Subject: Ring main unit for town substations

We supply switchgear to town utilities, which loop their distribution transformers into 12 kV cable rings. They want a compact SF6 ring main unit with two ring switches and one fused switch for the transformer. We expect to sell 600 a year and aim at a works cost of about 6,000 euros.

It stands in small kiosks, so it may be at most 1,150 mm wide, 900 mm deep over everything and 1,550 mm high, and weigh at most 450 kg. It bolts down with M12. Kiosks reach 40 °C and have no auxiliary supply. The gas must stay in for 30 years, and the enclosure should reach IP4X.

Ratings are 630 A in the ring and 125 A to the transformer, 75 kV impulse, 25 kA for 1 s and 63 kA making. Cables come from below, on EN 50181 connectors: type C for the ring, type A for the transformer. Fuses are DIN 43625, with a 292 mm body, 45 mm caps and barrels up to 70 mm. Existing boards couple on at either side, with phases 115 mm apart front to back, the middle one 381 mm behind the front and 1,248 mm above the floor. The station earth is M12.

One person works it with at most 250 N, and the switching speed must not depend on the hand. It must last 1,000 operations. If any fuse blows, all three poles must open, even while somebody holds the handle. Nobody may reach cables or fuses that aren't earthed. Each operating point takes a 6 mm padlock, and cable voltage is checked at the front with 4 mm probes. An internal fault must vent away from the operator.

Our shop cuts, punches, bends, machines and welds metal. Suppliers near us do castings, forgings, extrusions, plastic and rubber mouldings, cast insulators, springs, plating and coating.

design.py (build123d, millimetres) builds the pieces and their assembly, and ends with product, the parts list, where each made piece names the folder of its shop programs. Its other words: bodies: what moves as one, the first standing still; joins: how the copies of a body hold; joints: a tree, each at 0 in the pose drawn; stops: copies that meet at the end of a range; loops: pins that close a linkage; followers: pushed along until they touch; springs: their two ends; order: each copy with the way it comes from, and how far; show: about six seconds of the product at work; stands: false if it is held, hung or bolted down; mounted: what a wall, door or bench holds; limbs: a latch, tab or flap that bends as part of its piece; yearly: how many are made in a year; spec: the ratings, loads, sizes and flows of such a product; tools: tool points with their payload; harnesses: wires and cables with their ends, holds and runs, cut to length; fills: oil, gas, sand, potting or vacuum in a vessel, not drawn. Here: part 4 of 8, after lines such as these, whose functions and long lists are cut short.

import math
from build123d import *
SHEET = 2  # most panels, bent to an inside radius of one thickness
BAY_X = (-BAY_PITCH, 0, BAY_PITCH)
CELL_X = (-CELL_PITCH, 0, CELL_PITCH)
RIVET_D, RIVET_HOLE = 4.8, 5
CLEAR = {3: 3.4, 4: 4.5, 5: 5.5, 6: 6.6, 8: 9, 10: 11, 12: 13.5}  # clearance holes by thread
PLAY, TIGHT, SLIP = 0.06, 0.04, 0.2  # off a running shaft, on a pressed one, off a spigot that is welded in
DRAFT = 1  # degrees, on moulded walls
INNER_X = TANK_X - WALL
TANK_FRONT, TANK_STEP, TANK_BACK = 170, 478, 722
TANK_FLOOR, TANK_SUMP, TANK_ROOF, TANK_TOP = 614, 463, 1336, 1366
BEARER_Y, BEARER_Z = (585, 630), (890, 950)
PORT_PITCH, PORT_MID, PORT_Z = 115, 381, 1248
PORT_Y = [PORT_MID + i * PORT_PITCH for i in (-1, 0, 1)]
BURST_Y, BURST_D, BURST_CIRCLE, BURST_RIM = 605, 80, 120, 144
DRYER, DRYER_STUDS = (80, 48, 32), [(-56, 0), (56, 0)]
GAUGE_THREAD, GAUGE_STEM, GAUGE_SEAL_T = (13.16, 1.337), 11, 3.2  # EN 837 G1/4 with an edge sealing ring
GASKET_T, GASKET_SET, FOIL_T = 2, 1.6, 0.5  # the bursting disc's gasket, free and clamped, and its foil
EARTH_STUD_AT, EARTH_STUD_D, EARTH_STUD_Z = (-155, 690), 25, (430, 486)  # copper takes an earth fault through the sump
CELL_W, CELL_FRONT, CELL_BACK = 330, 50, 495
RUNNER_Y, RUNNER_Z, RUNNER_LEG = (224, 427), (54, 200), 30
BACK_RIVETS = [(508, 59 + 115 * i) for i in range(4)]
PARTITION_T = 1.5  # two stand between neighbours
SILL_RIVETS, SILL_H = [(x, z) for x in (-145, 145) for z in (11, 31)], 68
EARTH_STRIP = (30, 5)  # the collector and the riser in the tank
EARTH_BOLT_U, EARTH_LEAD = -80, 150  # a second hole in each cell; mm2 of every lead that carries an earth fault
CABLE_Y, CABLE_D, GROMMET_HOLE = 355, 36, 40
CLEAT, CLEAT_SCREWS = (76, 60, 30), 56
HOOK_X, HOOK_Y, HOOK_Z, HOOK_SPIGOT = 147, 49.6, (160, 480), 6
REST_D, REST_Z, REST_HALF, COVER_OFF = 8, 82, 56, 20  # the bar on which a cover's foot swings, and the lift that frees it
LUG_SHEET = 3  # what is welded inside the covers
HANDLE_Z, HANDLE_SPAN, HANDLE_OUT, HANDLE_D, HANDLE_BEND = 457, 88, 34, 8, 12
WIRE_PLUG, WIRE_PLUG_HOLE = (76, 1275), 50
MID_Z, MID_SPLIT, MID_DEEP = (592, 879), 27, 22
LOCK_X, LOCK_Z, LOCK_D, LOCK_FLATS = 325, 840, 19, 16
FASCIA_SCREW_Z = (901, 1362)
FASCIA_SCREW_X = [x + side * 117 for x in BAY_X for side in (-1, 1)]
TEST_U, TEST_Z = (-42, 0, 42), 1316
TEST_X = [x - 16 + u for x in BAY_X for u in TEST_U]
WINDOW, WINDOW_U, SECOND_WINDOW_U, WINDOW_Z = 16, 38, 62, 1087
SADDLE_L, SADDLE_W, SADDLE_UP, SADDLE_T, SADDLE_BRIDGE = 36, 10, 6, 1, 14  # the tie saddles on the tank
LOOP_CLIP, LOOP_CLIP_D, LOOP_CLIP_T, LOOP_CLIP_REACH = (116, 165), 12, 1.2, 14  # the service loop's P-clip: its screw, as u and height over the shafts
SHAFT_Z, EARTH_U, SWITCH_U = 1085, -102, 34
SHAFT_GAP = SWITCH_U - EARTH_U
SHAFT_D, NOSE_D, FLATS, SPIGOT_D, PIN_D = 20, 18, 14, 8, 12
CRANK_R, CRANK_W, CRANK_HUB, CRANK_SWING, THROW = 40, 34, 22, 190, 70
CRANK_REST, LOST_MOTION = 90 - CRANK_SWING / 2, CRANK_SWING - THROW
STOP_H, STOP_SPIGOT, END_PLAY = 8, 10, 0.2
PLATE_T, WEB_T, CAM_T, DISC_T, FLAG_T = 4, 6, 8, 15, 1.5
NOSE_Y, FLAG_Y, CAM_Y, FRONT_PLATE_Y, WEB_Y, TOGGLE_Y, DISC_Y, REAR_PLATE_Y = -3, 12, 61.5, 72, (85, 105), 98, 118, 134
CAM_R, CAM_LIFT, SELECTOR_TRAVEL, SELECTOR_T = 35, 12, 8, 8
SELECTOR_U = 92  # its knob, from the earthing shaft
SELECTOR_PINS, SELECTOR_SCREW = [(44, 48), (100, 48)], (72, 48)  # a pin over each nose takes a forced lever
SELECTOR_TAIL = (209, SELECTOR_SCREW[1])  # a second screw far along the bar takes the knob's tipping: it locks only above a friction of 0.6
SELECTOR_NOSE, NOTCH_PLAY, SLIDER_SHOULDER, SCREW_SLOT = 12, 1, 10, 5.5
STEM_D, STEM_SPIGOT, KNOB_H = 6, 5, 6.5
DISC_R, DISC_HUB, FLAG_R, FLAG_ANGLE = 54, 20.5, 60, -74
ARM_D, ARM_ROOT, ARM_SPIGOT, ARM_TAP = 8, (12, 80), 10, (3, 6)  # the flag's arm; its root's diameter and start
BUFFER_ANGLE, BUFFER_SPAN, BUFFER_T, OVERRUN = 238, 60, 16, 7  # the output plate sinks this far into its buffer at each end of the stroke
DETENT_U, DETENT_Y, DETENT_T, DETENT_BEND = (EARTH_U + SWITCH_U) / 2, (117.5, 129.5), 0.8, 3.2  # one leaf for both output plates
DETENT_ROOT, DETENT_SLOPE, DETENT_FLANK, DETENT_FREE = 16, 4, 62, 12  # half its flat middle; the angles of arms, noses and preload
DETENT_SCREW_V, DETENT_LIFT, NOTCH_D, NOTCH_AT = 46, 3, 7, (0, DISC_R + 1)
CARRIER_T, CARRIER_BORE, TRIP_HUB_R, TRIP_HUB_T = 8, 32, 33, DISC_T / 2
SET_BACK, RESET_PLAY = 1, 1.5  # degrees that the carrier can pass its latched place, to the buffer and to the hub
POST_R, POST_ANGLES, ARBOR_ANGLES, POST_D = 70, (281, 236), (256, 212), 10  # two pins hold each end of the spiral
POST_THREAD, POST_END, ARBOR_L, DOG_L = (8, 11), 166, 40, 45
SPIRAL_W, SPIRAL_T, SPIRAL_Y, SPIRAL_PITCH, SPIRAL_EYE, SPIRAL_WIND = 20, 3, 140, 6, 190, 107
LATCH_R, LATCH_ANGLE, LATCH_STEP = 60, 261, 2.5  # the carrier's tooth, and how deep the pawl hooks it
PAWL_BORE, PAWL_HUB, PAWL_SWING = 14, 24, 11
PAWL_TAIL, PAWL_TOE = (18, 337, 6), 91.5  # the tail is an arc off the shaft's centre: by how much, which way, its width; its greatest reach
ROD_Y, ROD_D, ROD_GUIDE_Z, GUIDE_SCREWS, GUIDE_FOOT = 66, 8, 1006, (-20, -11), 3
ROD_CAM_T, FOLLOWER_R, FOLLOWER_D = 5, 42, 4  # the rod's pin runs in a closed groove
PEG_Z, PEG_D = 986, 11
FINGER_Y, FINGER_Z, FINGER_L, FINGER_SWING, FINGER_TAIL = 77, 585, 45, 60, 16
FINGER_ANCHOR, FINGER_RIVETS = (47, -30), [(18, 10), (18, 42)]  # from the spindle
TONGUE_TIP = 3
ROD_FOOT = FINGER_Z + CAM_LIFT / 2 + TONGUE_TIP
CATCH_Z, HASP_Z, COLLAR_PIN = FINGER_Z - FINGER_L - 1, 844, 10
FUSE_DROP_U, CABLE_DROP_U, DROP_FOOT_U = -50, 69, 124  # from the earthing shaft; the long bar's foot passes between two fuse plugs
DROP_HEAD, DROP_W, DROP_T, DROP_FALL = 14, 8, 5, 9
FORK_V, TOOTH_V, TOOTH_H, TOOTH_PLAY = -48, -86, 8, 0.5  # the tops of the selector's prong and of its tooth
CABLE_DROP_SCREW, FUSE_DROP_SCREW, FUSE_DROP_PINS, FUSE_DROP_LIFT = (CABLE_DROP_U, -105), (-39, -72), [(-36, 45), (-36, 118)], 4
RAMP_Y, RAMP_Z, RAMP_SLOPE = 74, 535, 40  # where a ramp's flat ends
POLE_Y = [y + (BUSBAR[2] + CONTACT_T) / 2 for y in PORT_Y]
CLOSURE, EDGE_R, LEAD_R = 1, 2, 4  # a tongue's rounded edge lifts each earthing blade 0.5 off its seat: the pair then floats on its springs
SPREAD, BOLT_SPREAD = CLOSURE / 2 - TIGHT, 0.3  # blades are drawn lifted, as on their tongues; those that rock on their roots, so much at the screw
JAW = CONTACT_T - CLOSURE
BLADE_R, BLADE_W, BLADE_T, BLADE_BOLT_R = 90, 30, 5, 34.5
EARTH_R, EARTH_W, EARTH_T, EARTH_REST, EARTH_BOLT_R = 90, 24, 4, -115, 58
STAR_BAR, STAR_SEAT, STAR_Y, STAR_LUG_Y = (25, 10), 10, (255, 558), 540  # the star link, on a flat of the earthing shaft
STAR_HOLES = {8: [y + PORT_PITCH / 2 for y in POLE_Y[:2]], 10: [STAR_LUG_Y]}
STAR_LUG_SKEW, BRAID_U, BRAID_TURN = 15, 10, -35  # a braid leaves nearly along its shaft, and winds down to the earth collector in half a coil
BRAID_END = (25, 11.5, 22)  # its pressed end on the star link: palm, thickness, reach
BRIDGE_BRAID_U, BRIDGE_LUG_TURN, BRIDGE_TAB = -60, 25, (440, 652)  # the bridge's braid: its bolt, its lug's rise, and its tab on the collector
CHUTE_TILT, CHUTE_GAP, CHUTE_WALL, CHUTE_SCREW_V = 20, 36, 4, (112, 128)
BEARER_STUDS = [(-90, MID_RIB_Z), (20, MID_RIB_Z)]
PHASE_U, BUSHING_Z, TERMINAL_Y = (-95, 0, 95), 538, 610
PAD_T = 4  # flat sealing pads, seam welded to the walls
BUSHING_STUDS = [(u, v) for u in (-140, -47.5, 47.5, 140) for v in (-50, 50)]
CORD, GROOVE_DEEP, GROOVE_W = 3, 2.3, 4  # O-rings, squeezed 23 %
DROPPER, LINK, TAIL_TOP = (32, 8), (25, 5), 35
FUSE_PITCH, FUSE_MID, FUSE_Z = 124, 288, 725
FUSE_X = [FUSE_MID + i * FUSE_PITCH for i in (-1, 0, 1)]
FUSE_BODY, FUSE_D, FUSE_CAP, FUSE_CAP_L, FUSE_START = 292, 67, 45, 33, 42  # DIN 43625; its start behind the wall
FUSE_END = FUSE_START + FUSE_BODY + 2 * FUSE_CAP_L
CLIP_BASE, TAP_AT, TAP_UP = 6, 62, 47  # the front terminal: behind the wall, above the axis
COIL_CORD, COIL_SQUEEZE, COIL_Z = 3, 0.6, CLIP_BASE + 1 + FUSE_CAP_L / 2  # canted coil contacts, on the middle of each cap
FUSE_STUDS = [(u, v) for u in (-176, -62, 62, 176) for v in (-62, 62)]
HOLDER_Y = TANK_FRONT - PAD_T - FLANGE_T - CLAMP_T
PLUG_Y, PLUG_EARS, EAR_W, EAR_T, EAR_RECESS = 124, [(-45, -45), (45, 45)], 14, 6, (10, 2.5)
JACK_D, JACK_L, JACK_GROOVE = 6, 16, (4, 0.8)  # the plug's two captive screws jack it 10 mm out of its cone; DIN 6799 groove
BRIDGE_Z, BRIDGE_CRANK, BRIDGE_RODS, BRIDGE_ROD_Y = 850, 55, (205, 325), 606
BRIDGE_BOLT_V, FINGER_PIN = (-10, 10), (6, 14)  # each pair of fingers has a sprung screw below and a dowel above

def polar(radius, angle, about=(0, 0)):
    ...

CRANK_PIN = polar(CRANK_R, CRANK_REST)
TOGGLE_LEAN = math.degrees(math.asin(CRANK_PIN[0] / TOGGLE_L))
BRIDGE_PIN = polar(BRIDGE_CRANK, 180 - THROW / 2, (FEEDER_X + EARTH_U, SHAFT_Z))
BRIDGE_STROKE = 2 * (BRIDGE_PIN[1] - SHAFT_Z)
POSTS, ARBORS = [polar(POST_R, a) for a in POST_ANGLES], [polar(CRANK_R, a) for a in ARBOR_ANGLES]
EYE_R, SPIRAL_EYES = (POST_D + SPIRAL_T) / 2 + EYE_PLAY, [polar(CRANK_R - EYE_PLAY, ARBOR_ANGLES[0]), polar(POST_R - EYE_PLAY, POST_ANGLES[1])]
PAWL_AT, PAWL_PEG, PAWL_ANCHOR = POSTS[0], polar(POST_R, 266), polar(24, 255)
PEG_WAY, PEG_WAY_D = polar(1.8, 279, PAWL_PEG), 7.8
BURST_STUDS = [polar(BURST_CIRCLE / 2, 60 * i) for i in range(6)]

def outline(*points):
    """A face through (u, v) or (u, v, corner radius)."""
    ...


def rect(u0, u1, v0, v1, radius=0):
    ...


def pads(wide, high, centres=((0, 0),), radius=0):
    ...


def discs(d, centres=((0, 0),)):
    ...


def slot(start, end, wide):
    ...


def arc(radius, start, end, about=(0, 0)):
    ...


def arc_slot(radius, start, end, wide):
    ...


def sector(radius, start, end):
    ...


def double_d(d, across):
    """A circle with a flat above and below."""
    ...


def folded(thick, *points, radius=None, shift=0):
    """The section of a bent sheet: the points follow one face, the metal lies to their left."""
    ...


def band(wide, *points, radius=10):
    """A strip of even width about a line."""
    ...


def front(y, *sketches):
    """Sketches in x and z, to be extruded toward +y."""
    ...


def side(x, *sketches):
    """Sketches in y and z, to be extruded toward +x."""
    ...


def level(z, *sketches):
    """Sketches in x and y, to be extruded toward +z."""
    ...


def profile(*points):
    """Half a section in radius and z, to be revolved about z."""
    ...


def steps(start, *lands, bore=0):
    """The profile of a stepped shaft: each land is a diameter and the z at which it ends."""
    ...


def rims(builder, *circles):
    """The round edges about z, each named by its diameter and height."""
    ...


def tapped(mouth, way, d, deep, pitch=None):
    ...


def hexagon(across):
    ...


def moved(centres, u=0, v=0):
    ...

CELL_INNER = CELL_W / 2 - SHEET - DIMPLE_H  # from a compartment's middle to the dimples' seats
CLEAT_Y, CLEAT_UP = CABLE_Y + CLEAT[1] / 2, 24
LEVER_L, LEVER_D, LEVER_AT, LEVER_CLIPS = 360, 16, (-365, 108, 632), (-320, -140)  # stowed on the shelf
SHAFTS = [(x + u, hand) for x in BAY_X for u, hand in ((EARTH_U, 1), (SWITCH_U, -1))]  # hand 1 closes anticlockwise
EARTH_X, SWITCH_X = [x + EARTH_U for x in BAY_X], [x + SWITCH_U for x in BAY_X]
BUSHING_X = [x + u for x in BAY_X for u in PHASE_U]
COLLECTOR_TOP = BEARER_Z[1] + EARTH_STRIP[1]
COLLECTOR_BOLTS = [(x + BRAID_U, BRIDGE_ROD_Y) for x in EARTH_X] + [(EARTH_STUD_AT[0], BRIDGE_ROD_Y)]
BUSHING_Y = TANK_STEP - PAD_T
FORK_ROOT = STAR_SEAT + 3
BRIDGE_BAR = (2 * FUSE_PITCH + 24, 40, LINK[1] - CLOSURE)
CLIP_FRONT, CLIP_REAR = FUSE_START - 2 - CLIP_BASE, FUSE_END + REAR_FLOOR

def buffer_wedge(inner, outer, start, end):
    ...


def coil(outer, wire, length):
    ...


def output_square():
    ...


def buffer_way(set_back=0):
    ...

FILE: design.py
def output_disc():
    """As for an earthing switch: the crank pin runs free in the long slot until it is 25 degrees past dead centre."""
    return (discs(2 * DISC_R)[0] - arc_slot(CRANK_R, CRANK_REST, CRANK_REST + LOST_MOTION, PIN_D + 0.4)
            - discs(NOTCH_D, [NOTCH_AT, polar(NOTCH_AT[1], 90 - THROW)])).face()


def make_output_plate():  # slides on its square
    arm = polar(FLAG_R, FLAG_ANGLE)
    with BuildPart() as plate:
        extrude(front(0, output_disc(), slot((0, 0), arm, 24)), DISC_T / 2, both=True)
        extrude(front(0, output_square(), discs(ARM_SPIGOT, [arm]), buffer_way()), DISC_T / 2, both=True, mode=Mode.SUBTRACT)
    return plate.part


OPEN_EDGE = 540 - BUFFER_ANGLE - BUFFER_SPAN / 2  # the face of a load switch's buffer on which it rests when open
PAWL_REACH = round(math.dist(PAWL_AT, polar(LATCH_R - LATCH_STEP / 2, LATCH_ANGLE)), 1)


def turned_over(sketch):
    return Rot(0, 180, 0) * sketch


def latch_tooth(flank=0, crest=0):
    """Its flank is an arc about the pawl's pivot, so that no load lifts the pawl."""
    return (discs(2 * (LATCH_R + crest))[0] & discs(2 * (PAWL_REACH + flank), [PAWL_AT])[0]).face()


def make_trip_carrier():  # the feeder's output plate: it turns on the hub's boss
    tooth = (latch_tooth() & sector(POST_R, POST_ANGLES[1], OPEN_EDGE - SET_BACK)).face()
    with BuildPart() as carrier:
        extrude(front(0, turned_over((output_disc() - buffer_way(SET_BACK)).face()), tooth), CARRIER_T)
        extrude(front(0, discs(CARRIER_BORE), discs(POST_D, ARBORS)), CARRIER_T, mode=Mode.SUBTRACT)
    return carrier.part


def make_trip_hub():  # clear of the crank pin's whole way, so that it falls open wherever the lever is held
    spoke = ARBOR_ANGLES[1] + 6
    with BuildPart() as hub:
        extrude(front(0, discs(2 * TRIP_HUB_R), sector(POST_R, POST_ANGLES[1], OPEN_EDGE), arc_slot(POST_R, *POST_ANGLES[::-1], 2 * POST_D),
                      outline((0, 0), (*polar(DISC_R, spoke), 10), polar(POST_R, POST_ANGLES[1] - 9), POSTS[1])), TRIP_HUB_T)
        extrude(front(0, buffer_wedge(DISC_HUB, DISC_R, OPEN_EDGE, OPEN_EDGE + BUFFER_SPAN + THROW)), TRIP_HUB_T, mode=Mode.SUBTRACT)
        extrude(front(0, discs(CARRIER_BORE - PLAY)), DISC_T)
        extrude(front(0, turned_over(output_square()), discs(POST_THREAD[0], POSTS), discs(ARM_SPIGOT, [polar(FLAG_R, 180 - FLAG_ANGLE)])), DISC_T,
                mode=Mode.SUBTRACT)
        extrude(front(0, discs(4, [PAWL_ANCHOR])), TRIP_HUB_T, mode=Mode.SUBTRACT)
        extrude(front(0, discs(POST_D, [polar(CRANK_R, ARBOR_ANGLES[1] + RESET_PLAY)])), TRIP_HUB_T, mode=Mode.SUBTRACT)  # the seat of the carrier's dog
        extrude(front(0, discs(PEG_WAY_D, [PEG_WAY])), TRIP_HUB_T, mode=Mode.SUBTRACT)  # stops the pawl's peg both ways
    return hub.part


def spiral_arcs():
    """Radius and angle of each bend of the strip's middle, clockwise from the inner eye."""
    off, seam = (POST_D + SPIRAL_T) / 2, POST_ANGLES[0] + 2
    inner, middle, outer = CRANK_R + off, CRANK_R + off + SPIRAL_PITCH, POST_R + off
    return [(EYE_R, SPIRAL_EYE), (inner, ARBOR_ANGLES[0] + 180 - seam), ((inner + middle) / 2, 180), (middle, 180), ((middle + outer) / 2, 180),
            (outer, seam - POST_ANGLES[1]), (EYE_R, SPIRAL_EYE)]


def make_trip_spring():  # drawn wound; it lies round the gland, hooked on the carrier's arbor pin and on the hub's second post
    angle, centre, before, half, edges = ARBOR_ANGLES[0] + SPIRAL_EYE, SPIRAL_EYES[0], EYE_R, SPIRAL_T / 2, []
    for radius, turn in spiral_arcs():
        centre = polar(before - radius, angle, centre)
        edges += [arc(radius + off, angle, angle - turn, centre) for off in (-half, half)]
        angle, before = angle - turn, radius
    with BuildPart() as spring:
        extrude(front(0, Face(Wire([*edges, Edge.make_line(edges[0] @ 0, edges[1] @ 0), Edge.make_line(edges[-2] @ 1, edges[-1] @ 1)]))), SPIRAL_W)
    return spring.part


def detent_arm():
    """From the root over the knee to the nose, which sits on the two lips of the plate's notch."""
    nose, flank = DETENT_BEND + DETENT_T, 12
    lip = (DISC_R ** 2 + NOTCH_AT[1] ** 2 - NOTCH_D ** 2 / 4) / (2 * NOTCH_AT[1])
    tip = (SHAFT_GAP / 2, lip + math.sqrt(nose ** 2 - DISC_R ** 2 + lip ** 2) - nose / math.cos(math.radians(DETENT_FLANK)))
    knee = polar(flank, 180 - DETENT_FLANK, tip)
    crown = knee[1] + (knee[0] - DETENT_ROOT) * math.tan(math.radians(DETENT_SLOPE))
    return [(DETENT_ROOT, crown), knee, tip, polar(flank, DETENT_FLANK, tip)]


DETENT_CROWN = detent_arm()[0][1]


def make_detent_leaf():  # each nose holds its contacts open or closed with about 1.6 N m, against drag and weight, until the crank pin strikes
    (near, far), arm, top, tab = DETENT_Y, detent_arm(), DETENT_CROWN + DETENT_T, 10
    with BuildPart() as leaf:
        extrude(front(near - REAR_PLATE_Y, folded(DETENT_T, *[(-u, v) for u, v in arm[::-1]], *arm, radius=DETENT_BEND)), far - near)
        extrude(side(0, folded(DETENT_T, (0, DETENT_SCREW_V - tab), (0, top), (far - REAR_PLATE_Y, top), radius=DETENT_BEND)), tab, both=True)
        extrude(front(0, discs(CLEAR[6], [(0, DETENT_SCREW_V)])), -DETENT_T, mode=Mode.SUBTRACT)
    return leaf.part


def make_trip_pawl():  # the tooth pulls its hook with 490 N; 58 N over 5.6 at the tail free it, and a push rod that is up already ramps it out
    (off, way, wide), tip = PAWL_TAIL, LATCH_R - LATCH_STEP
    hook = outline(polar(tip, LATCH_ANGLE + 3), (*polar(tip, LATCH_ANGLE - 3), 4), (*polar(LATCH_R + 2, LATCH_ANGLE - 13), 2),
                   (*polar(POST_R - 1, LATCH_ANGLE - 12), 4), polar(POST_R + PAWL_HUB / 2 - 1, POST_ANGLES[0] - 3), PAWL_AT)
    with BuildPart() as pawl:
        extrude(front(0, hook), CARRIER_T)
        extrude(front(0, latch_tooth(flank=0.02, crest=0.5)), CARRIER_T, mode=Mode.SUBTRACT)
        extrude(front(0, discs(PAWL_HUB, [PAWL_AT]), Pos(*polar(off, way)) * arc_slot(PAWL_TOE - off - wide / 2, way - 64, way + 9, wide)), CARRIER_T)
        roots = [polar(LATCH_R + 0.5, LATCH_ANGLE), polar(PAWL_HUB / 2, 150, PAWL_AT), polar(PAWL_HUB / 2, -25, PAWL_AT)]
        fillet([pawl.edges().filter_by(Axis.Y).sort_by_distance((u, 0, v))[0] for u, v in roots], 0.5)
        extrude(front(0, discs(PAWL_BORE, [PAWL_AT]), discs(4, [PAWL_PEG])), CARRIER_T, mode=Mode.SUBTRACT)
    return pawl.part


def make_pawl_shaft():  # z is the unit's y; two stand on the hub as the spiral's posts, and the pawl turns on the collar of the first
    (d, length), collar = POST_THREAD, (PAWL_BORE - PLAY, REAR_PLATE_Y - 1)
    with BuildPart() as shaft:
        revolve(steps(DISC_Y - length, (d, DISC_Y + TRIP_HUB_T), collar, (POST_D, POST_END)))
        chamfer(rims(shaft, (d, DISC_Y - length), (POST_D, POST_END)), 1)
    return shaft.part


HOOK_OFF = 2.4  # from a peg's axis to the wire of the spring that is hooked on it
PAWL_SPRING_L = math.dist(PAWL_PEG, PAWL_ANCHOR) - 2 * HOOK_OFF
FINGER_SPRING_L = math.dist((FINGER_TAIL, 0), FINGER_ANCHOR) - 2 * HOOK_OFF
PAWL_SPRING, FINGER_SPRING = (7, 0.8, 26, 32), (7, 0.8, 23, 30)  # outside, wire, coils, free length


def make_pawl_spring():  # hooked on two pegs
    return coil(*PAWL_SPRING[:2], PAWL_SPRING_L)


def cam_notch(wide):
    return rect(CAM_R - SELECTOR_TRAVEL, CAM_R + 1, -wide / 2 - NOTCH_PLAY, wide / 2 + NOTCH_PLAY, 1)


def make_earthing_cam():  # a second, narrower notch stands under the fuse cover's drop bar while the earth is on
    blank = make_switch_cam()
    with BuildPart() as cam:
        add(blank)
        extrude(level(0, Rot(0, 0, 90 - CRANK_SWING) * cam_notch(DROP_W)), CAM_T, mode=Mode.SUBTRACT)
    return cam.part


ROD_RISE = [275 - CRANK_SWING + 30 * i for i in range(3)]  # where the rod's groove is high, half way and low


def cam_track(off, start, end):
    """A line beside the follower's way: high from start, falling, and low as far as end."""
    low = FOLLOWER_R + off
    return [arc(low + CAM_LIFT, start, ROD_RISE[0]), Edge.make_three_point_arc(*[polar(low + CAM_LIFT * (1 - i / 2), a) for i, a in enumerate(ROD_RISE)]),
            arc(low, ROD_RISE[2], end)]


def make_rod_cam():  # its groove drives the cover rod both ways, so that a push on the peg can't free a cover
    half, rim, start, end = FOLLOWER_D / 2 + 0.25, 8, 255 - CRANK_SWING, 285
    edge = cam_track(rim, start - 9, start + 330)
    blank = Face(Wire([*edge, Edge.make_line(edge[-1] @ 1, edge[0] @ 0)]))
    groove = Face(Wire([*cam_track(half, start, end), arc(half, end, end + 180, polar(FOLLOWER_R, end)),
                        *cam_track(-half, start, end), arc(half, start + 180, start + 360, polar(FOLLOWER_R + CAM_LIFT, start))]))
    with BuildPart() as cam:
        extrude(level(0, blank), ROD_CAM_T)
        extrude(level(0, groove, double_d(NOSE_D, FLATS)), ROD_CAM_T, mode=Mode.SUBTRACT)
    return cam.part


def make_switch_cam():
    with BuildPart() as cam:
        extrude(level(0, discs(2 * CAM_R)), CAM_T)
        extrude(level(0, double_d(NOSE_D, FLATS), cam_notch(SELECTOR_NOSE)), CAM_T, mode=Mode.SUBTRACT)
    return cam.part


def selector_fork():
    """A leg between the flag arms' ways, with a toothed prong for the cable cover's drop bar."""
    leg, crotch, foot, top = (SHAFT_GAP - SELECTOR_TRAVEL) / 2, FORK_V - DROP_W, TOOTH_V - TOOTH_H, SELECTOR_SCREW[1]
    tip = CABLE_DROP_U + DROP_HEAD / 2 + TOOTH_PLAY
    root = tip + SELECTOR_TRAVEL + TOOTH_PLAY
    return outline((leg - 5, top), (leg - 5, crotch, 4), (root, crotch, 1), (root, TOOTH_V), (tip, TOOTH_V), (tip, foot), (root + DROP_W, foot, 4),
                   (root + DROP_W, FORK_V, 4), (leg + 5, FORK_V, 3), (leg + 5, top))


def selector_slot(pin, d, play=0.1):
    u, v = pin
    return slot((u - SELECTOR_TRAVEL + play, v), (u - play, v), d + 2 * play)


def make_selector():  # two noses hang from a greased bar that slides on pins; one of them always lies in a cam's notch
    (left, top), (right, _), half, leg = *SELECTOR_PINS, SELECTOR_NOSE / 2, 9
    start, end = CAM_R - SELECTOR_TRAVEL + 0.5, SHAFT_GAP - CAM_R - 0.5
    near, far = CAM_R + 2, SHAFT_GAP - CAM_R - SELECTOR_TRAVEL - 2
    with BuildPart() as bar:
        extrude(front(0, slot((left - SELECTOR_TRAVEL, top), (right, top), PIN_D + 2 * SELECTOR_T), slot((right, top), SELECTOR_TAIL, 18), selector_fork(),
                      *[outline((tip, -half, 2), (heel, -half, 4), (heel, top), (root, top), (root, half, 1), (tip, half, 2))
                        for tip, root, heel in ((start, near, near + leg), (end, far, far - leg))]), SELECTOR_T)
        extrude(front(0, selector_slot(SELECTOR_PINS[0], PIN_D), selector_slot(SELECTOR_PINS[1], PIN_D, play=0.25), selector_slot(SELECTOR_TAIL, SCREW_SLOT),
                      selector_slot(SELECTOR_SCREW, SCREW_SLOT), discs(STEM_SPIGOT, [(SELECTOR_U, 0)])), SELECTOR_T, mode=Mode.SUBTRACT)
    return bar.part


SELECTOR_Y, STEM_TIP = FRONT_PLATE_Y - SELECTOR_T, 1.5 - KNOB_H


def make_selector_stem():  # z is the unit's y; knurled for the knob and plug welded into the selector
    end = FRONT_PLATE_Y - 1
    with BuildPart() as stem:
        revolve(steps(STEM_TIP, (STEM_D + TIGHT, STEM_TIP + 15), (8, SELECTOR_Y), (STEM_SPIGOT - PLAY, end)))
        chamfer(rims(stem, (STEM_D + TIGHT, STEM_TIP), (STEM_SPIGOT - PLAY, end)), 0.5)
    return stem.part


def make_selector_knob():
    wall, boss = 2, STEM_D / 2 + 1.1
    with BuildPart() as knob:
        extrude(level(0, pads(WINDOW, WINDOW, radius=2)), KNOB_H, taper=DRAFT)
        fillet(knob.edges().group_by(Axis.Z)[-1], 0.8)
        extrude(level(0, pads(WINDOW - 3, WINDOW - 3, radius=1)), KNOB_H - wall, taper=DRAFT, mode=Mode.SUBTRACT)
        revolve(profile((0, 0), (boss, 0), (boss + 0.1, KNOB_H - wall), (0, KNOB_H - wall)))
        fillet(knob.edges().filter_by_position(Axis.Z, KNOB_H - wall - 0.01, KNOB_H - wall + 0.01), 0.5)
        extrude(level(0, discs(STEM_D)), KNOB_H - wall, mode=Mode.SUBTRACT)
    return knob.part


def flag_arm(seat):
    """z is the unit's y; M3 for the flag; pressed into its plate, where the buffer's blow bends it with 16 N m."""
    start, spigot = FLAG_Y + FLAG_T, (ARM_SPIGOT + TIGHT, DISC_Y + seat)
    with BuildPart() as arm:
        revolve(steps(start, (ARM_D, ARM_ROOT[1]), (ARM_ROOT[0], DISC_Y), spigot))
        chamfer(rims(arm, spigot), 0.6)
        fillet(rims(arm, (ARM_D, ARM_ROOT[1])), 1.5)
        revolve(tapped(start, 1, *ARM_TAP), mode=Mode.SUBTRACT)
    return arm.part


def make_flag_arm():
    return flag_arm(DISC_T)


def make_feeder_flag_arm():  # it stands in the hub, and so shows the contacts after a trip too
    return flag_arm(TRIP_HUB_T - END_PLAY)


def flag(vane, knee, arm, windows, closing):
    """Each window shows a level slot while the contacts are open, and an upright one when they are closed."""
    centres = [(u, WINDOW_Z - SHAFT_Z) for u in windows]
    with BuildPart() as plate:
        extrude(front(0, vane, discs(30), slot((0, 0), knee, 12), slot(knee, arm, 9)), FLAG_T)
        extrude(front(0, discs(NOSE_D + 0.3), discs(CLEAR[3], [arm])), FLAG_T, mode=Mode.SUBTRACT)
        extrude(front(0, pads(12, 3, centres, 1.5), [Rot(0, 0, -closing) * bar for bar in pads(3, 12, centres, 1.5)]), FLAG_T, mode=Mode.SUBTRACT)
    return plate.part


def make_earthing_flag():
    return flag(sector(SECOND_WINDOW_U + 8.5, -THROW - 20, 22), polar(FLAG_R / 2, FLAG_ANGLE), polar(FLAG_R, FLAG_ANGLE), (WINDOW_U, SECOND_WINDOW_U), THROW)


def make_switch_flag():  # its arm is cranked round the selector's stem
    return flag(sector(WINDOW_U + 11, -78, THROW + 22), polar(48, -78), polar(FLAG_R, 180 - FLAG_ANGLE), (WINDOW_U,), -THROW)


# Cover interlock
ROD_PEG, ROD_PIN = PEG_Z - ROD_FOOT, HASP_Z - 3 + COLLAR_PIN - ROD_FOOT
PEG_TAP, ROD_COLLAR, COLLAR_PIN_D = (4, 14), (16, 14), 3
ROD_FOLLOWER = SHAFT_Z - FOLLOWER_R - ROD_FOOT


def make_cover_rod():
    top = SHAFT_Z - CAM_R - 1 - ROD_FOOT
    with BuildPart() as rod:
        revolve(steps(0, (ROD_D, top)))
        chamfer(rims(rod, (ROD_D, 0), (ROD_D, top)), 0.3)
        extrude(front(0, discs(PEG_TAP[0], [(0, ROD_PEG)]), discs(FOLLOWER_D, [(0, ROD_FOLLOWER)])), ROD_D, both=True, mode=Mode.SUBTRACT)
        extrude(side(0, discs(COLLAR_PIN_D, [(0, ROD_PIN)])), ROD_D, both=True, mode=Mode.SUBTRACT)
    return rod.part


def make_cover_peg():  # z is the unit's y
    seat = ROD_Y - ROD_D / 2
    with BuildPart() as peg:
        revolve(profile((0, -2), (PEG_D / 2, -2, 2), (PEG_D / 2, seat), (0, seat)))
        revolve(tapped(seat, -1, *PEG_TAP), mode=Mode.SUBTRACT)  # for a steel stud in the rod
    return peg.part


def make_rod_collar():  # slipped on from behind and pinned
    d, high = ROD_COLLAR
    with BuildPart() as collar:
        revolve(steps(0, (d, high)))
        chamfer(rims(collar, (d, high)), 1)
        extrude(level(0, slot((0, 0), (0, -d), ROD_D + 0.1)), high, mode=Mode.SUBTRACT)
        extrude(side(0, discs(COLLAR_PIN_D, [(0, COLLAR_PIN)])), d, both=True, mode=Mode.SUBTRACT)
    return collar.part


def make_finger_spring():  # hooked on two pegs; it also lifts the cover rod
    return coil(*FINGER_SPRING[:2], FINGER_SPRING_L)


def guide_bore(hand):
    """One half of the rod's way through its guide; it widens outward."""
    return Solid.make_cone(ROD_D / 2 + 0.1, ROD_D / 2 + 0.5, 30, Plane((0, 0, 0), z_dir=(0, 0, hand)))


def make_rod_guide():
    seat, crown, half = FRONT_PLATE_Y - ROD_Y, ROD_D / 2 + 2.2, 8
    with BuildPart() as guide:
        extrude(level(0, outline((-crown - 0.2, seat), (-crown, -crown, 6), (crown, -crown, 6), (crown + 0.2, seat))), half, both=True)
        extrude(front(seat, rect(GUIDE_SCREWS[0] - 5, crown + 4, -half, half, 3)), -GUIDE_FOOT)
        extrude(side(0, outline((seat, -half), (seat, half), (-crown, half - 0.3), (-crown, 0.3 - half))), 30, both=True, mode=Mode.INTERSECT)
        add([guide_bore(hand) for hand in (-1, 1)], mode=Mode.SUBTRACT)
        extrude(front(seat, discs(CLEAR[4], [(u, 0) for u in GUIDE_SCREWS])), -GUIDE_FOOT, mode=Mode.SUBTRACT)
    return guide.part


def make_cover_finger():  # the rod presses the tongue and swings the finger off the cover's catch
    tongue = polar(CAM_LIFT, 180 - FINGER_SWING / 2)
    with BuildPart() as finger:
        extrude(side(-2, discs(12), slot((0, 0), (0, 5 - FINGER_L), 10), slot((0, 0), (FINGER_TAIL, 0), 10),
                     slot(polar(7, 270 - FINGER_SWING), tongue, 2 * TONGUE_TIP)), 4)
        extrude(side(-2, discs(5.2), discs(4, [(FINGER_TAIL, 0)])), 4, mode=Mode.SUBTRACT)
    return finger.part


def make_finger_bracket():
    top, end, foot = TANK_FLOOR - SHEET - FINGER_Z, FINGER_ANCHOR[0] + 8, FINGER_ANCHOR[1] - 8
    with BuildPart() as bracket:
        extrude(front(-6, folded(SHEET, (28, top), (3, top), (3, -8))), end + 6)
        extrude(side(3, outline((8, -8), (end - 16, foot, 4), (end, foot, 4), (end, -8))), SHEET)
        extrude(side(3, discs(4, [(0, 0), FINGER_ANCHOR])), SHEET, mode=Mode.SUBTRACT)  # M4 for the spindle
        extrude(level(top, discs(RIVET_HOLE, FINGER_RIVETS)), -SHEET, mode=Mode.SUBTRACT)
    return bracket.part


def drop_slot(pin, d, lift):
    (u, v), play = pin, 0.1
    return slot((u, v + DROP_FALL - play), (u, v - lift + play), d + 2 * play)


def make_cable_drop_bar():  # drawn about the earthing shaft; its toothed head slides on a screw, and the shelf guides its foot
    (u, v), half, under, knee = CABLE_DROP_SCREW, DROP_HEAD / 2, TOOTH_V - TOOTH_H + DROP_FALL, -142
    heel, tip = v - COVER_OFF - 8, u + half + SELECTOR_TRAVEL
    with BuildPart() as bar:
        extrude(front(0, outline((u - half, under + TOOTH_H, 3), (u - half, heel, 2), (u + half, heel, 2), (u + half, under), (tip, under),
                                 (tip, under + TOOTH_H)),
                      band(DROP_W, (u, heel), (u, knee), (DROP_FOOT_U, knee + u - DROP_FOOT_U), (DROP_FOOT_U, RAMP_Z - SHAFT_Z))), DROP_T)
        fillet(bar.edges().filter_by(Axis.Y).group_by(Axis.Z)[0], 2)
        extrude(front(0, drop_slot(CABLE_DROP_SCREW, 5, COVER_OFF)), DROP_T, mode=Mode.SUBTRACT)
    return bar.part


def make_fuse_drop_bar():  # drawn about the earthing shaft; its tooth falls into the cam's notch, and two pins in its head take a forced lever's 3.3 kN
    ((pin_u, pin_v), (_, upper)), (screw_u, screw_v), half = FUSE_DROP_PINS, FUSE_DROP_SCREW, DROP_W / 2
    back, inner, foot, tooth = FUSE_DROP_U - half, FUSE_DROP_U + half, HASP_Z + LUG_SHEET - SHAFT_Z, CAM_R + 1.5
    chin, top, low, high = tooth + DROP_FALL, upper + DROP_FALL + 14, screw_v - FUSE_DROP_LIFT - 10, screw_v + DROP_FALL + 11
    with BuildPart() as bar:
        extrude(front(0, outline((back, foot, 2), (inner, foot, 2), (inner, low, 1), (screw_u + 11, low, 4), (screw_u + 11, high, 4), (inner, high, 4),
                                 (inner, pin_v - 24, 6), (pin_u + 5, pin_v - 16, 4), (pin_u + 16, chin, 18), (-half, chin, 1), (-half, tooth, 2), (half, tooth, 2),
                                 (half, chin + 22, 6), (pin_u + 14, upper - 14, 10), (pin_u + 14, top, 8), (back, top, 8))), SELECTOR_T)
        extrude(front(0, [drop_slot(pin, PIN_D, FUSE_DROP_LIFT) for pin in FUSE_DROP_PINS], drop_slot(FUSE_DROP_SCREW, SCREW_SLOT, FUSE_DROP_LIFT)), SELECTOR_T,
                mode=Mode.SUBTRACT)
    return bar.part


# Bought parts: screws bear on z = 0 and point to -z, nuts stand on z = 0
def make_blind_rivet(grip):
    r = RIVET_D / 2
    with BuildPart() as rivet:
        revolve(profile((0, 0.6), (1.5, 0.6), (1.5, 1.7), (3.4, 1.4), (5, 0.6), (5, 0), (r, 0), (r, -grip), (3.5, -grip), (3.5, -grip - 2),
                        (2.4, -grip - 5), (0, -grip - 5)))
    return rivet.part


def make_button_screw(d, length):  # ISO 7380
    head, high, key = {3: (5.7, 1.65, 2), 4: (7.6, 2.2, 2.5), 5: (9.5, 2.75, 3), 6: (10.5, 3.3, 4), 8: (14, 4.4, 5), 10: (17.5, 5.5, 6)}[d]
    with BuildPart() as screw:
        revolve(profile((0, -length), (d / 2, -length), (d / 2, 0), (head / 2, 0), (head / 2, 0.2 * high), (0.38 * head, 0.7 * high),
                        (0.22 * head, high), (0, high)))
        extrude(level(high, hexagon(key)), -0.6 * high, mode=Mode.SUBTRACT)
    return screw.part


COMBI_WASHER = {8: (18, 2), 10: (23, 2.5)}  # outside, thickness


def make_combi_screw(length, d=8):  # button head with a captive conical washer DIN 6908, pressed flat
    screw = make_button_screw(d, length)
    with BuildPart() as combi:
        revolve(steps(0, COMBI_WASHER[d]))
        with Locations((0, 0, COMBI_WASHER[d][1])):
            add(screw)
    return combi.part


def make_tapping_screw():  # ST 6.3 x 13, pan head
    with BuildPart() as screw:
        revolve(profile((0, -13), (0.65, -13), (3.15, -8), (3.15, 0), (6, 0), (6, 3), (4, 5.2), (0, 5.2)))
    return screw.part


HEX = {3: (5.5, 2.4), 4: (7, 3.2), 6: (10, 5.2), 8: (13, 6.8), 10: (16, 8.4), 12: (18, 10.8)}  # across flats, nut's height
FLANGED = {8: (13, 17.9, 1.2), 10: (15, 21.8, 1.5), 12: (18, 26, 1.8)}  # across flats, flange, its rim


def make_hex_bolt(d, length):  # ISO 4017
    with BuildPart() as bolt:
        extrude(level(0, hexagon(HEX[d][0])), 0.625 * d)
        extrude(level(0, discs(d)), -length)
    return bolt.part


def make_nut(d, across=None, high=None):  # ISO 4032, or a panel nut
    with BuildPart() as nut:
        extrude(level(0, hexagon(across or HEX[d][0])), high or HEX[d][1])
        extrude(level(0, discs(d)), high or HEX[d][1], mode=Mode.SUBTRACT)
    return nut.part


def make_stiff_nut(d=6):  # ISO 7040
    (across, high), top = HEX[d], {6: 7, 10: 11.4}[d]
    with BuildPart() as nut:
        extrude(level(0, hexagon(across)), high)
        revolve(profile((0, high), (0.47 * across, high), (0.4 * across, top), (0, top)))
        extrude(level(0, discs(d)), top, mode=Mode.SUBTRACT)
    return nut.part


def flanged_head(d):
    across, flange, rim = FLANGED[d]
    with BuildPart() as head:
        extrude(level(0, hexagon(across)), d)
        revolve(profile((0, 0), (flange / 2, 0), (flange / 2, rim), (across / 2 - 0.1, rim + 1.1), (0, rim + 1.1)))
    return head.part


def make_flange_nut(d=8):  # DIN 6923
    blank = flanged_head(d)
    with BuildPart() as nut:
        add(blank)
        extrude(level(0, discs(d)), d, mode=Mode.SUBTRACT)
    return nut.part


def make_flange_bolt(d, length):  # DIN 6921
    head = flanged_head(d)
    with BuildPart() as bolt:
        add(head)
        extrude(level(0, discs(d)), -length)
    return bolt.part


def make_turned(start, *lands, bore=0):
    """Studs, pins, bushes, washers and bearing rings."""
    with BuildPart() as part:
        revolve(steps(start, *lands, bore=bore))
    return part.part


def make_grommet(hole, bore, outside, flange):
    lip, low = 0.4 * flange, -SHEET - flange
    with BuildPart() as grommet:
        revolve(profile((bore / 2, low, lip / 2), (outside / 2, low, lip), (outside / 2, -SHEET, lip), (hole / 2, -SHEET), (hole / 2, 0),
                        (outside / 2, 0, lip), (outside / 2, flange, lip), (bore / 2, flange, lip / 2)))
    return grommet.part


def make_grooved_pin(length, d=4):  # ISO 8746
    return make_turned(-length, (d, 0), (1.75 * d, 0.6 * d))


def make_weld_stud(length, d=8):  # ISO 13918 PT
    return make_turned(0, (d + 1, 1), (d, length))


LUGS = {2.5: (14, 0.8, 17, 3.9, 2.3), 6: (10, 1.7, 18, 5.5, 3.8), 150: (30, 4.5, 60, 21.5, 17)}  # by mm2: palm, its thickness, reach, barrel, bore
LUG_HOLE, LUG_ELBOW, LUG_MOUTH = {6: 6.4, 10: 10.5, 12: 13}, 24, 1.5  # lugs are drawn crimped: the lead fills the barrel behind its mouth
SLANT, SLANT_ELBOW, SLANT_BARREL = 45, 17, (14, 48)  # a 45 degree lug; its barrel's two ends, from the elbow
SLANTED = Pos(SLANT_ELBOW, 0, LUGS[EARTH_LEAD][1] / 2) * Rot(0, -SLANT, 0)


def make_lug(section, stud):  # the palm lies on z = 0, the lead leaves along x
    wide, thick, reach, barrel, bore = LUGS[section]
    neck, throat, middle = wide / 2 + 1, reach - 1.4 * barrel, [(0, barrel / 2 + 0.1)]
    with BuildPart() as lug:
        extrude(side(neck, discs(barrel, middle)), reach - neck)
        extrude(front(0, outline((neck, thick), (throat, barrel + 0.2), (neck, barrel + 0.2))), barrel, both=True, mode=Mode.SUBTRACT)
        extrude(level(0, outline((-wide / 2, -wide / 2, wide / 2), (neck, -wide / 2), (throat, -bore / 4), (throat, bore / 4), (neck, wide / 2),
                                 (-wide / 2, wide / 2, wide / 2))), thick)
        extrude(side(reach, discs(bore, middle)), -LUG_MOUTH, mode=Mode.SUBTRACT)
        extrude(level(0, discs(LUG_HOLE[stud])), thick, mode=Mode.SUBTRACT)
    return lug.part


def make_angle_lug(section, stud):  # the lead leaves along z
    wide, thick, reach, barrel, bore = LUGS[section]
    throat, middle = reach - 1.8 * barrel, [(LUG_ELBOW, 0)]
    with BuildPart() as lug:
        extrude(front(0, folded(thick, (-wide / 2, 0), (LUG_ELBOW + thick / 2, 0), (LUG_ELBOW + thick / 2, throat), radius=thick)), wide / 2, both=True)
        fillet(lug.edges().filter_by(Axis.Z).group_by(Axis.X)[0], wide / 2 - 1)
        extrude(level(throat, discs(barrel, middle)), reach - throat)
        extrude(level(reach, discs(bore, middle)), -LUG_MOUTH, mode=Mode.SUBTRACT)
        extrude(level(0, discs(LUG_HOLE[stud])), thick, mode=Mode.SUBTRACT)
    return lug.part


def make_slant_lug(stud):  # the braid leaves between x and z
    (wide, thick, _, barrel, bore), (throat, reach) = LUGS[EARTH_LEAD], SLANT_BARREL
    elbow = (SLANT_ELBOW, thick / 2)
    with BuildPart() as lug:
        extrude(front(0, band(thick, (-wide / 2, thick / 2), elbow, polar(throat + thick, SLANT, elbow), radius=thick)), wide / 2, both=True)
        fillet(lug.edges().filter_by(Axis.Z).group_by(Axis.X)[0], wide / 2 - 1)
        extrude(SLANTED * side(throat, discs(barrel))[0], reach - throat)
        extrude(SLANTED * side(reach, discs(bore))[0], -LUG_MOUTH, mode=Mode.SUBTRACT)
        extrude(level(0, discs(LUG_HOLE[stud])), thick, mode=Mode.SUBTRACT)
    return lug.part


SLEEVE_D = LUGS[EARTH_LEAD][4] + 2


def make_pressed_end():  # of a round braid, 150 mm2; it leaves along x
    (wide, thick, reach), bore = BRAID_END, LUGS[EARTH_LEAD][4]
    neck, middle = wide / 2 + 1, [(0, SLEEVE_D / 2 + 0.1)]
    with BuildPart() as end:
        extrude(side(-wide / 2, rect(-wide / 2, wide / 2, 0, thick, 2)), wide / 2 + neck)
        extrude(side(neck, discs(SLEEVE_D, middle)), reach - neck)
        extrude(side(reach, discs(bore, middle)), -LUG_MOUTH, mode=Mode.SUBTRACT)
        extrude(level(0, discs(LUG_HOLE[10])), thick, mode=Mode.SUBTRACT)
    return end.part


def make_lead_clip():  # welded on by its feet; the leads lie along its bridge, which is x, and a tie passes under it
    half, bridge = SADDLE_L / 2, SADDLE_BRIDGE / 2
    leg = [(half, 0), (bridge + SADDLE_UP / 2, 0), (bridge, SADDLE_UP - SADDLE_T)]
    with BuildPart() as saddle:
        extrude(front(0, folded(SADDLE_T, *[(-x, z) for x, z in leg], *leg[::-1])), SADDLE_W / 2, both=True)
    return saddle.part


LOOP_CLIP_LEGS = 2 * LOOP_CLIP_T


def make_loop_clip():  # drawn closed; the loom runs along y, and the screw stands at +x
    up, end = LOOP_CLIP_D / 2 + LOOP_CLIP_T, LOOP_CLIP_REACH + 5
    with BuildPart() as clip:
        extrude(front(0, discs(2 * up, [(0, up)])), 5, both=True)
        extrude(level(0, outline((0, -5), (end, -5, 4), (end, 5, 4), (0, 5))), LOOP_CLIP_LEGS)
        extrude(front(0, discs(LOOP_CLIP_D, [(0, up)])), 5, both=True, mode=Mode.SUBTRACT)
        extrude(level(0, discs(4.4, [(LOOP_CLIP_REACH, 0)])), LOOP_CLIP_LEGS, mode=Mode.SUBTRACT)
    return clip.part


def make_shoulder_screw(d, length):  # ISO 7379; the shoulder stands on z = 0
    thread, reach, head, high = {5: (4, 8, 9, 4), 10: (8, 13, 16, 7)}[d]
    with BuildPart() as screw:
        revolve(steps(-reach, (thread, 0), (d, length), (head, length + high)))
        extrude(level(length + high, hexagon(d / 2)), -high / 2, mode=Mode.SUBTRACT)
    return screw.part


def make_o_ring(bore, cord=CORD):
    with BuildPart() as ring:
        Torus((bore + cord) / 2, cord / 2)
    return ring.part


def make_coil_ring(bore, wire):  # a coil spring with its ends screwed together
    middle = [((bore + COIL_CORD) / 2, 0)]
    with BuildPart() as spring:
        revolve(front(0, discs(COIL_CORD, middle)), revolution_arc=359)
        revolve(front(0, discs(COIL_CORD - 2 * wire, middle)), mode=Mode.SUBTRACT)
    return spring.part


def make_shaft_seal():  # DIN 3760 A 25 x 35 x 7
    with BuildPart() as seal:
        revolve(profile((13.5, 0), (17, 0), (17.5, 0.7), (17.5, 7), (16, 7), (16, 2), (14.3, 2), (14.5, 6.6), (13.6, 6.6), (12.5, 5), (13.4, 2)))
    return seal.part


def make_bearing_ring(bore, outside):  # of a 6005
    with BuildPart() as ring:
        revolve(steps(0, (outside, 12), bore=bore))
        chamfer(ring.edges().filter_by(GeomType.CIRCLE), 0.6)
    return ring.part


def make_circlip():  # DIN 471 18 x 1.2
    with BuildPart() as ring:
        extrude(level(0, discs(20.8, [(0, 0.5)]), pads(11.6, 5, [(0, -9.6)], 1.5)), 1.2)
        extrude(level(0, discs(17), rect(-1.8, 1.8, -14, 0), discs(2, [(-3.8, -9.8), (3.8, -9.8)])), 1.2, mode=Mode.SUBTRACT)
    return ring.part


def make_retaining_washer():  # DIN 6799 4
    with BuildPart() as washer:
        extrude(level(0, discs(9)), 0.7)
        extrude(level(0, discs(JACK_GROOVE[0]), outline((0, -1.4), (5, -2.6), (5, 2.6), (0, 1.4))), 0.7, mode=Mode.SUBTRACT)
    return washer.part


def make_fuse():  # DIN 43625, striker in the front cap
    return make_turned(FUSE_START, (FUSE_CAP, FUSE_START + FUSE_CAP_L), (FUSE_D, FUSE_END - FUSE_CAP_L), (FUSE_CAP, FUSE_END))


def make_bursting_disc():
    with BuildPart() as disc:
        revolve(Plane.XZ * folded(FOIL_T, (0, 9), (20, 9), (BURST_D / 2 - 4, 0), (BURST_RIM / 2, 0), radius=8))
        extrude(level(0, discs(8.4, BURST_STUDS)), FOIL_T, mode=Mode.SUBTRACT)
    return disc.part


def make_fill_valve():
    with BuildPart() as valve:
        revolve(steps(-12, (16, 0), (20, 16), (26, 34)))
        extrude(level(0, hexagon(27)), 9)
        extrude(level(-12, discs(8)), 24, mode=Mode.SUBTRACT)
    return valve.part


def make_desiccant():
    with BuildPart() as bag:
        extrude(level(0, pads(*DRYER[:2])), DRYER[2])
        fillet(bag.edges(), 5)
    return bag.part


def make_gauge_case():  # 50 mm, back entry G1/4
    with BuildPart() as case:
        revolve(steps(-GAUGE_STEM, (GAUGE_THREAD[0], 0), (14, 8), (47, 29.5), (49, 35.5)))
        extrude(level(0, pads(14, 14)), 8)
        extrude(level(30.5, discs(44)), 5, mode=Mode.SUBTRACT)
        extrude(level(-GAUGE_STEM, discs(2.5)), GAUGE_STEM, mode=Mode.SUBTRACT)
        revolve(steps(30.5, (2, 32.5)))  # the movement's spindle
    return case.part


def make_gauge_dial():
    with BuildPart() as dial:
        extrude(level(30.5, discs(43.8)), 0.5)
        extrude(level(30.5, [Rot(0, 0, 27 * i - 45) * rect(16.5, 19.5, -0.3, 0.3) for i in range(11)], discs(4)), 0.5, mode=Mode.SUBTRACT)
    return dial.part


def make_gauge_pointer():
    with BuildPart() as pointer:
        extrude(level(32, outline((-6, -1.2), (17, -0.3), (17, 0.3), (-6, 1.2))), 0.5)
        extrude(level(31.3, discs(5)), 1.6)
        extrude(level(31.3, discs(2)), 1.2, mode=Mode.SUBTRACT)
    return pointer.part


def make_test_socket():  # 4 mm safety socket
    with BuildPart() as socket:
        revolve(steps(-22, (12, 0), (14.5, 2.5)))
        revolve(steps(-13.5, (8.6, 2.5), bore=6.4), mode=Mode.SUBTRACT)
        extrude(level(2.5, discs(4)), -22, mode=Mode.SUBTRACT)
        extrude(level(-22, pads(4.8, 0.8)), -8)  # tab
    return socket.part


def make_wiring_plug():
    r = WIRE_PLUG_HOLE / 2
    with BuildPart() as plug:
        revolve(profile((0, 1), (r - 4, 1), (r - 3, 2), (r + 3.5, 2, 1), (r + 3.5, 0), (r, 0), (r, -SHEET), (r + 0.6, -SHEET), (r - 0.5, -8),
                        (r - 1.6, -8), (r - 1.6, -0.5), (0, -0.5)))
    return plug.part

LOCK_GRIP = MID_DEEP + SHEET + 0.1


def make_lock_housing():
    with BuildPart() as housing:
        extrude(level(0, discs(30)), 3)
        extrude(level(0, double_d(LOCK_D, LOCK_FLATS)), 0.2 - LOCK_GRIP)
        extrude(level(3, discs(12.1)), -3 - LOCK_GRIP, mode=Mode.SUBTRACT)
    return housing.part


def make_lock_wing():
    with BuildPart() as wing:
        extrude(level(3.1, discs(30), slot((0, 0), (-5, 17), 24)), 8)
        extrude(level(3.1, discs(12)), -3.1 - LOCK_GRIP)
        extrude(level(-LOCK_GRIP, pads(8, 8)), -3)
        extrude(level(-LOCK_GRIP - 3, discs(5)), 11, mode=Mode.SUBTRACT)
    return wing.part


def make_lock_cylinder():
    with BuildPart() as cylinder:
        revolve(profile((0, 11.1), (13, 11.1), (13, 14, 1.5), (9, 14), (9, 12.5), (7, 12.5), (7, 14), (0, 14)))
        extrude(level(14, pads(2.3, 8)), -2, mode=Mode.SUBTRACT)
    return cylinder.part


def make_lock_tongue():
    with BuildPart() as tongue:
        extrude(level(0, rect(-8, 8, -9, 35, 4)), -3)
        extrude(level(0, pads(8, 8)), -3, mode=Mode.SUBTRACT)
    return tongue.part


def make_cable_cleat():
    wide, deep, high = CLEAT
    with BuildPart() as cleat:
        extrude(level(-high / 2, pads(wide, deep, radius=3)), high)
        extrude(level(0, discs(CABLE_D), pads(20, 20, [(hand * (wide / 2 - 8), -deep / 2) for hand in (-1, 1)])), high, both=True, mode=Mode.SUBTRACT)
        extrude(front(0, discs(CLEAR[6], [(hand * CLEAT_SCREWS / 2, 0) for hand in (-1, 1)])), deep, both=True, mode=Mode.SUBTRACT)
    return cleat.part


def make_lever_clip():
    up = LEVER_AT[2] - TANK_FLOOR
    with BuildPart() as clip:
        extrude(side(-7, discs(LEVER_D + 3, [(0, up)]), rect(-7, 7, 0, up)), 14)
        extrude(side(-7, discs(LEVER_D, [(0, up)]), rect(-7.4, 7.4, up, 2 * up), rect(-5.5, 5.5, SHEET, up)), 14, mode=Mode.SUBTRACT)
        extrude(level(0, discs(RIVET_HOLE)), SHEET, mode=Mode.SUBTRACT)
    return clip.part


# Where the copies stand
WAYS = {"+z": Rot(0, 0, 0), "-z": Rot(180, 0, 0), "+x": Rot(0, 90, 0), "-x": Rot(0, -90, 0), "+y": Rot(-90, 0, 0), "-y": Rot(90, 0, 0)}
HANDS, OUT = (-1, 1), {-1: "-x", 1: "+x"}


def at(x=0, y=0, z=0, way="+z", spin=0):
    """A place, with the piece's z turned the given way."""
    return Pos(x, y, z) * WAYS[way] * Rot(0, 0, spin)


def facing(y, centres, way="-y", spin=0):
    """Places in a plane parallel to the front."""
    return [at(x, y, z, way, spin) for x, z in centres]


def on_toggle(x, hand, along):
    return at(x + hand * CRANK_PIN[0], TOGGLE_Y, SHAFT_Z + CRANK_PIN[1]) * Rot(0, -hand * TOGGLE_LEAN, 0) * Pos(0, 0, along)


def wall_rivets(x, hand, thick=SHEET):
    """Two in the back, four in the runners and two in the sill."""
    seats = BACK_RIVETS[1:3] + [(y, z) for z in RUNNER_Z for y in RUNNER_Y]
    return ([at(x + hand * (CELL_INNER + thick), y, z, OUT[hand]) for y, z in seats]
            + facing(CELL_FRONT + SHEET - thick, [(x + hand * u, z) for u, z in SILL_RIVETS[2:]]))


WALLS = [(x, hand) for x in CELL_X for hand in HANDS]
SIDE_RIVETS, PARTITION_U = [wall_rivets(*wall) for wall in WALLS[0::5]], CELL_W / 2 - SHEET + PARTITION_T
AXES = [(x, SHAFT_Z) for x, _ in SHAFTS]
EARTH_AXES, SWITCH_AXES = AXES[0::2], AXES[1::2]
POLES = [(x, y) for x in SWITCH_X for y in POLE_Y]
EARTH_POLES = [(x, y) for x in EARTH_X for y in POLE_Y]
PORTS = [at(hand * INNER_X, y, PORT_Z, OUT[hand]) for hand in HANDS for y in PORT_Y]
BUSHINGS = facing(BUSHING_Y, [(x, BUSHING_Z) for x in BUSHING_X], "+y")
CANISTERS = facing(TANK_FRONT, [(x, FUSE_Z) for x in FUSE_X], "+y")
CHUTES = [at(x, y, SHAFT_Z) * Rot(0, -CHUTE_TILT, 0) for x, y in POLES]
IN_GROOVE = Pos(0, 0, -GROOVE_DEEP / 2)
PORT_SEAT, DISC_SEAT = INNER_X - PAD_T, TANK_SUMP - PAD_T
BUSHING_STUD_XZ = [p for x in BAY_X for p in moved(BUSHING_STUDS, x, BUSHING_Z)]
FUSE_STUD_XZ = moved(FUSE_STUDS, FUSE_MID, FUSE_Z)
BEARER_STUD_XZ = [p for x in BAY_X for p in moved(BEARER_STUDS, x)]
FASCIA_SCREWS = [(x, z) for z in FASCIA_SCREW_Z for x in FASCIA_SCREW_X]
TEST_XZ = [(x, TEST_Z) for x in TEST_X]
HANDLE_XZ = [(x + hand * HANDLE_SPAN / 2, HANDLE_Z) for x in CELL_X for hand in HANDS]
HOOK_XZ = [(x + hand * HOOK_X, z) for x in CELL_X for hand in HANDS for z in HOOK_Z]
DECK_Z = [z + RUNNER_LEG / 2 for z in RUNNER_Z]
CLEAT_XZ = [(x + hand * CLEAT_SCREWS / 2, DECK_Z[1] + CLEAT_UP) for x in BUSHING_X for hand in HANDS]
BLADE_BOLTS = [(*polar(r, 90 + THROW, (x, SHAFT_Z)), y) for x, y in POLES for r in (-BLADE_BOLT_R, BLADE_BOLT_R)]
EARTH_BOLTS = [(*polar(EARTH_BOLT_R, EARTH_REST, (x, SHAFT_Z)), y) for x, y in EARTH_POLES]
BLADE_HALF, EARTH_HALF = JAW / 2 + SPREAD + BLADE_T, JAW / 2 + BOLT_SPREAD + EARTH_T
EARTH_SPLAY = math.degrees(SPREAD / (EARTH_R - 3 - FORK_ROOT))  # over the arm from root to tongue
FINGER_SPLAY = math.degrees(SPREAD / (BRIDGE_Z - BRIDGE_STROKE + BRIDGE_BAR[1] / 2 - FUSE_Z - TAIL_TOP + EDGE_R))
EARTH_SHAFTS = facing(0, EARTH_AXES, "+y", -EARTH_REST)
STAR_SEATS = {d: [shaft * at(STAR_SEAT + STAR_BAR[1], 0, y, "+x", STAR_LUG_SKEW - 180) for shaft in EARTH_SHAFTS for y in ys] for d, ys in STAR_HOLES.items()}
BRAID_SEATS, RISER_SEAT = [at(*p, COLLECTOR_TOP, spin=BRAID_TURN) for p in COLLECTOR_BOLTS[:3]], at(*COLLECTOR_BOLTS[3], COLLECTOR_TOP + EARTH_STRIP[1])
TAB_SEAT, STUD_SEAT = at(*BRIDGE_TAB, BEARER_Z[1], "-z", 180), at(*EARTH_STUD_AT, EARTH_STUD_Z[0], "-z", 180)
BRIDGE_BRAID = [(FUSE_MID + BRIDGE_BRAID_U, BRIDGE_Z)]
PALM = Pos(0, 0, LUGS[EARTH_LEAD][1])
CLIPS = [place * Pos(0, 0, CLIP_FRONT) for place in CANISTERS] + [place * at(0, 0, FUSE_END + CLIP_BASE, "-z") for place in CANISTERS]
JACKS = [at(x + u, HOLDER_Y - EAR_T, FUSE_Z + v, "-y", math.degrees(math.atan2(-v, -u))) for x in FUSE_X for u, v in PLUG_EARS]
FINGER_BOLTS, FINGER_PINS = ([(x, BRIDGE_Z + v) for x in FUSE_X] for v in BRIDGE_BOLT_V)
POST_XZ = [(BRIDGE_PIN[0], BRIDGE_Z + v) for v in BRIDGE_BOLT_V]
FEEDER_AXIS = SWITCH_AXES[2]
FLAG_XZ = [polar(FLAG_R, 90 + hand * (FLAG_ANGLE - 90), (x, SHAFT_Z)) for x, hand in SHAFTS]
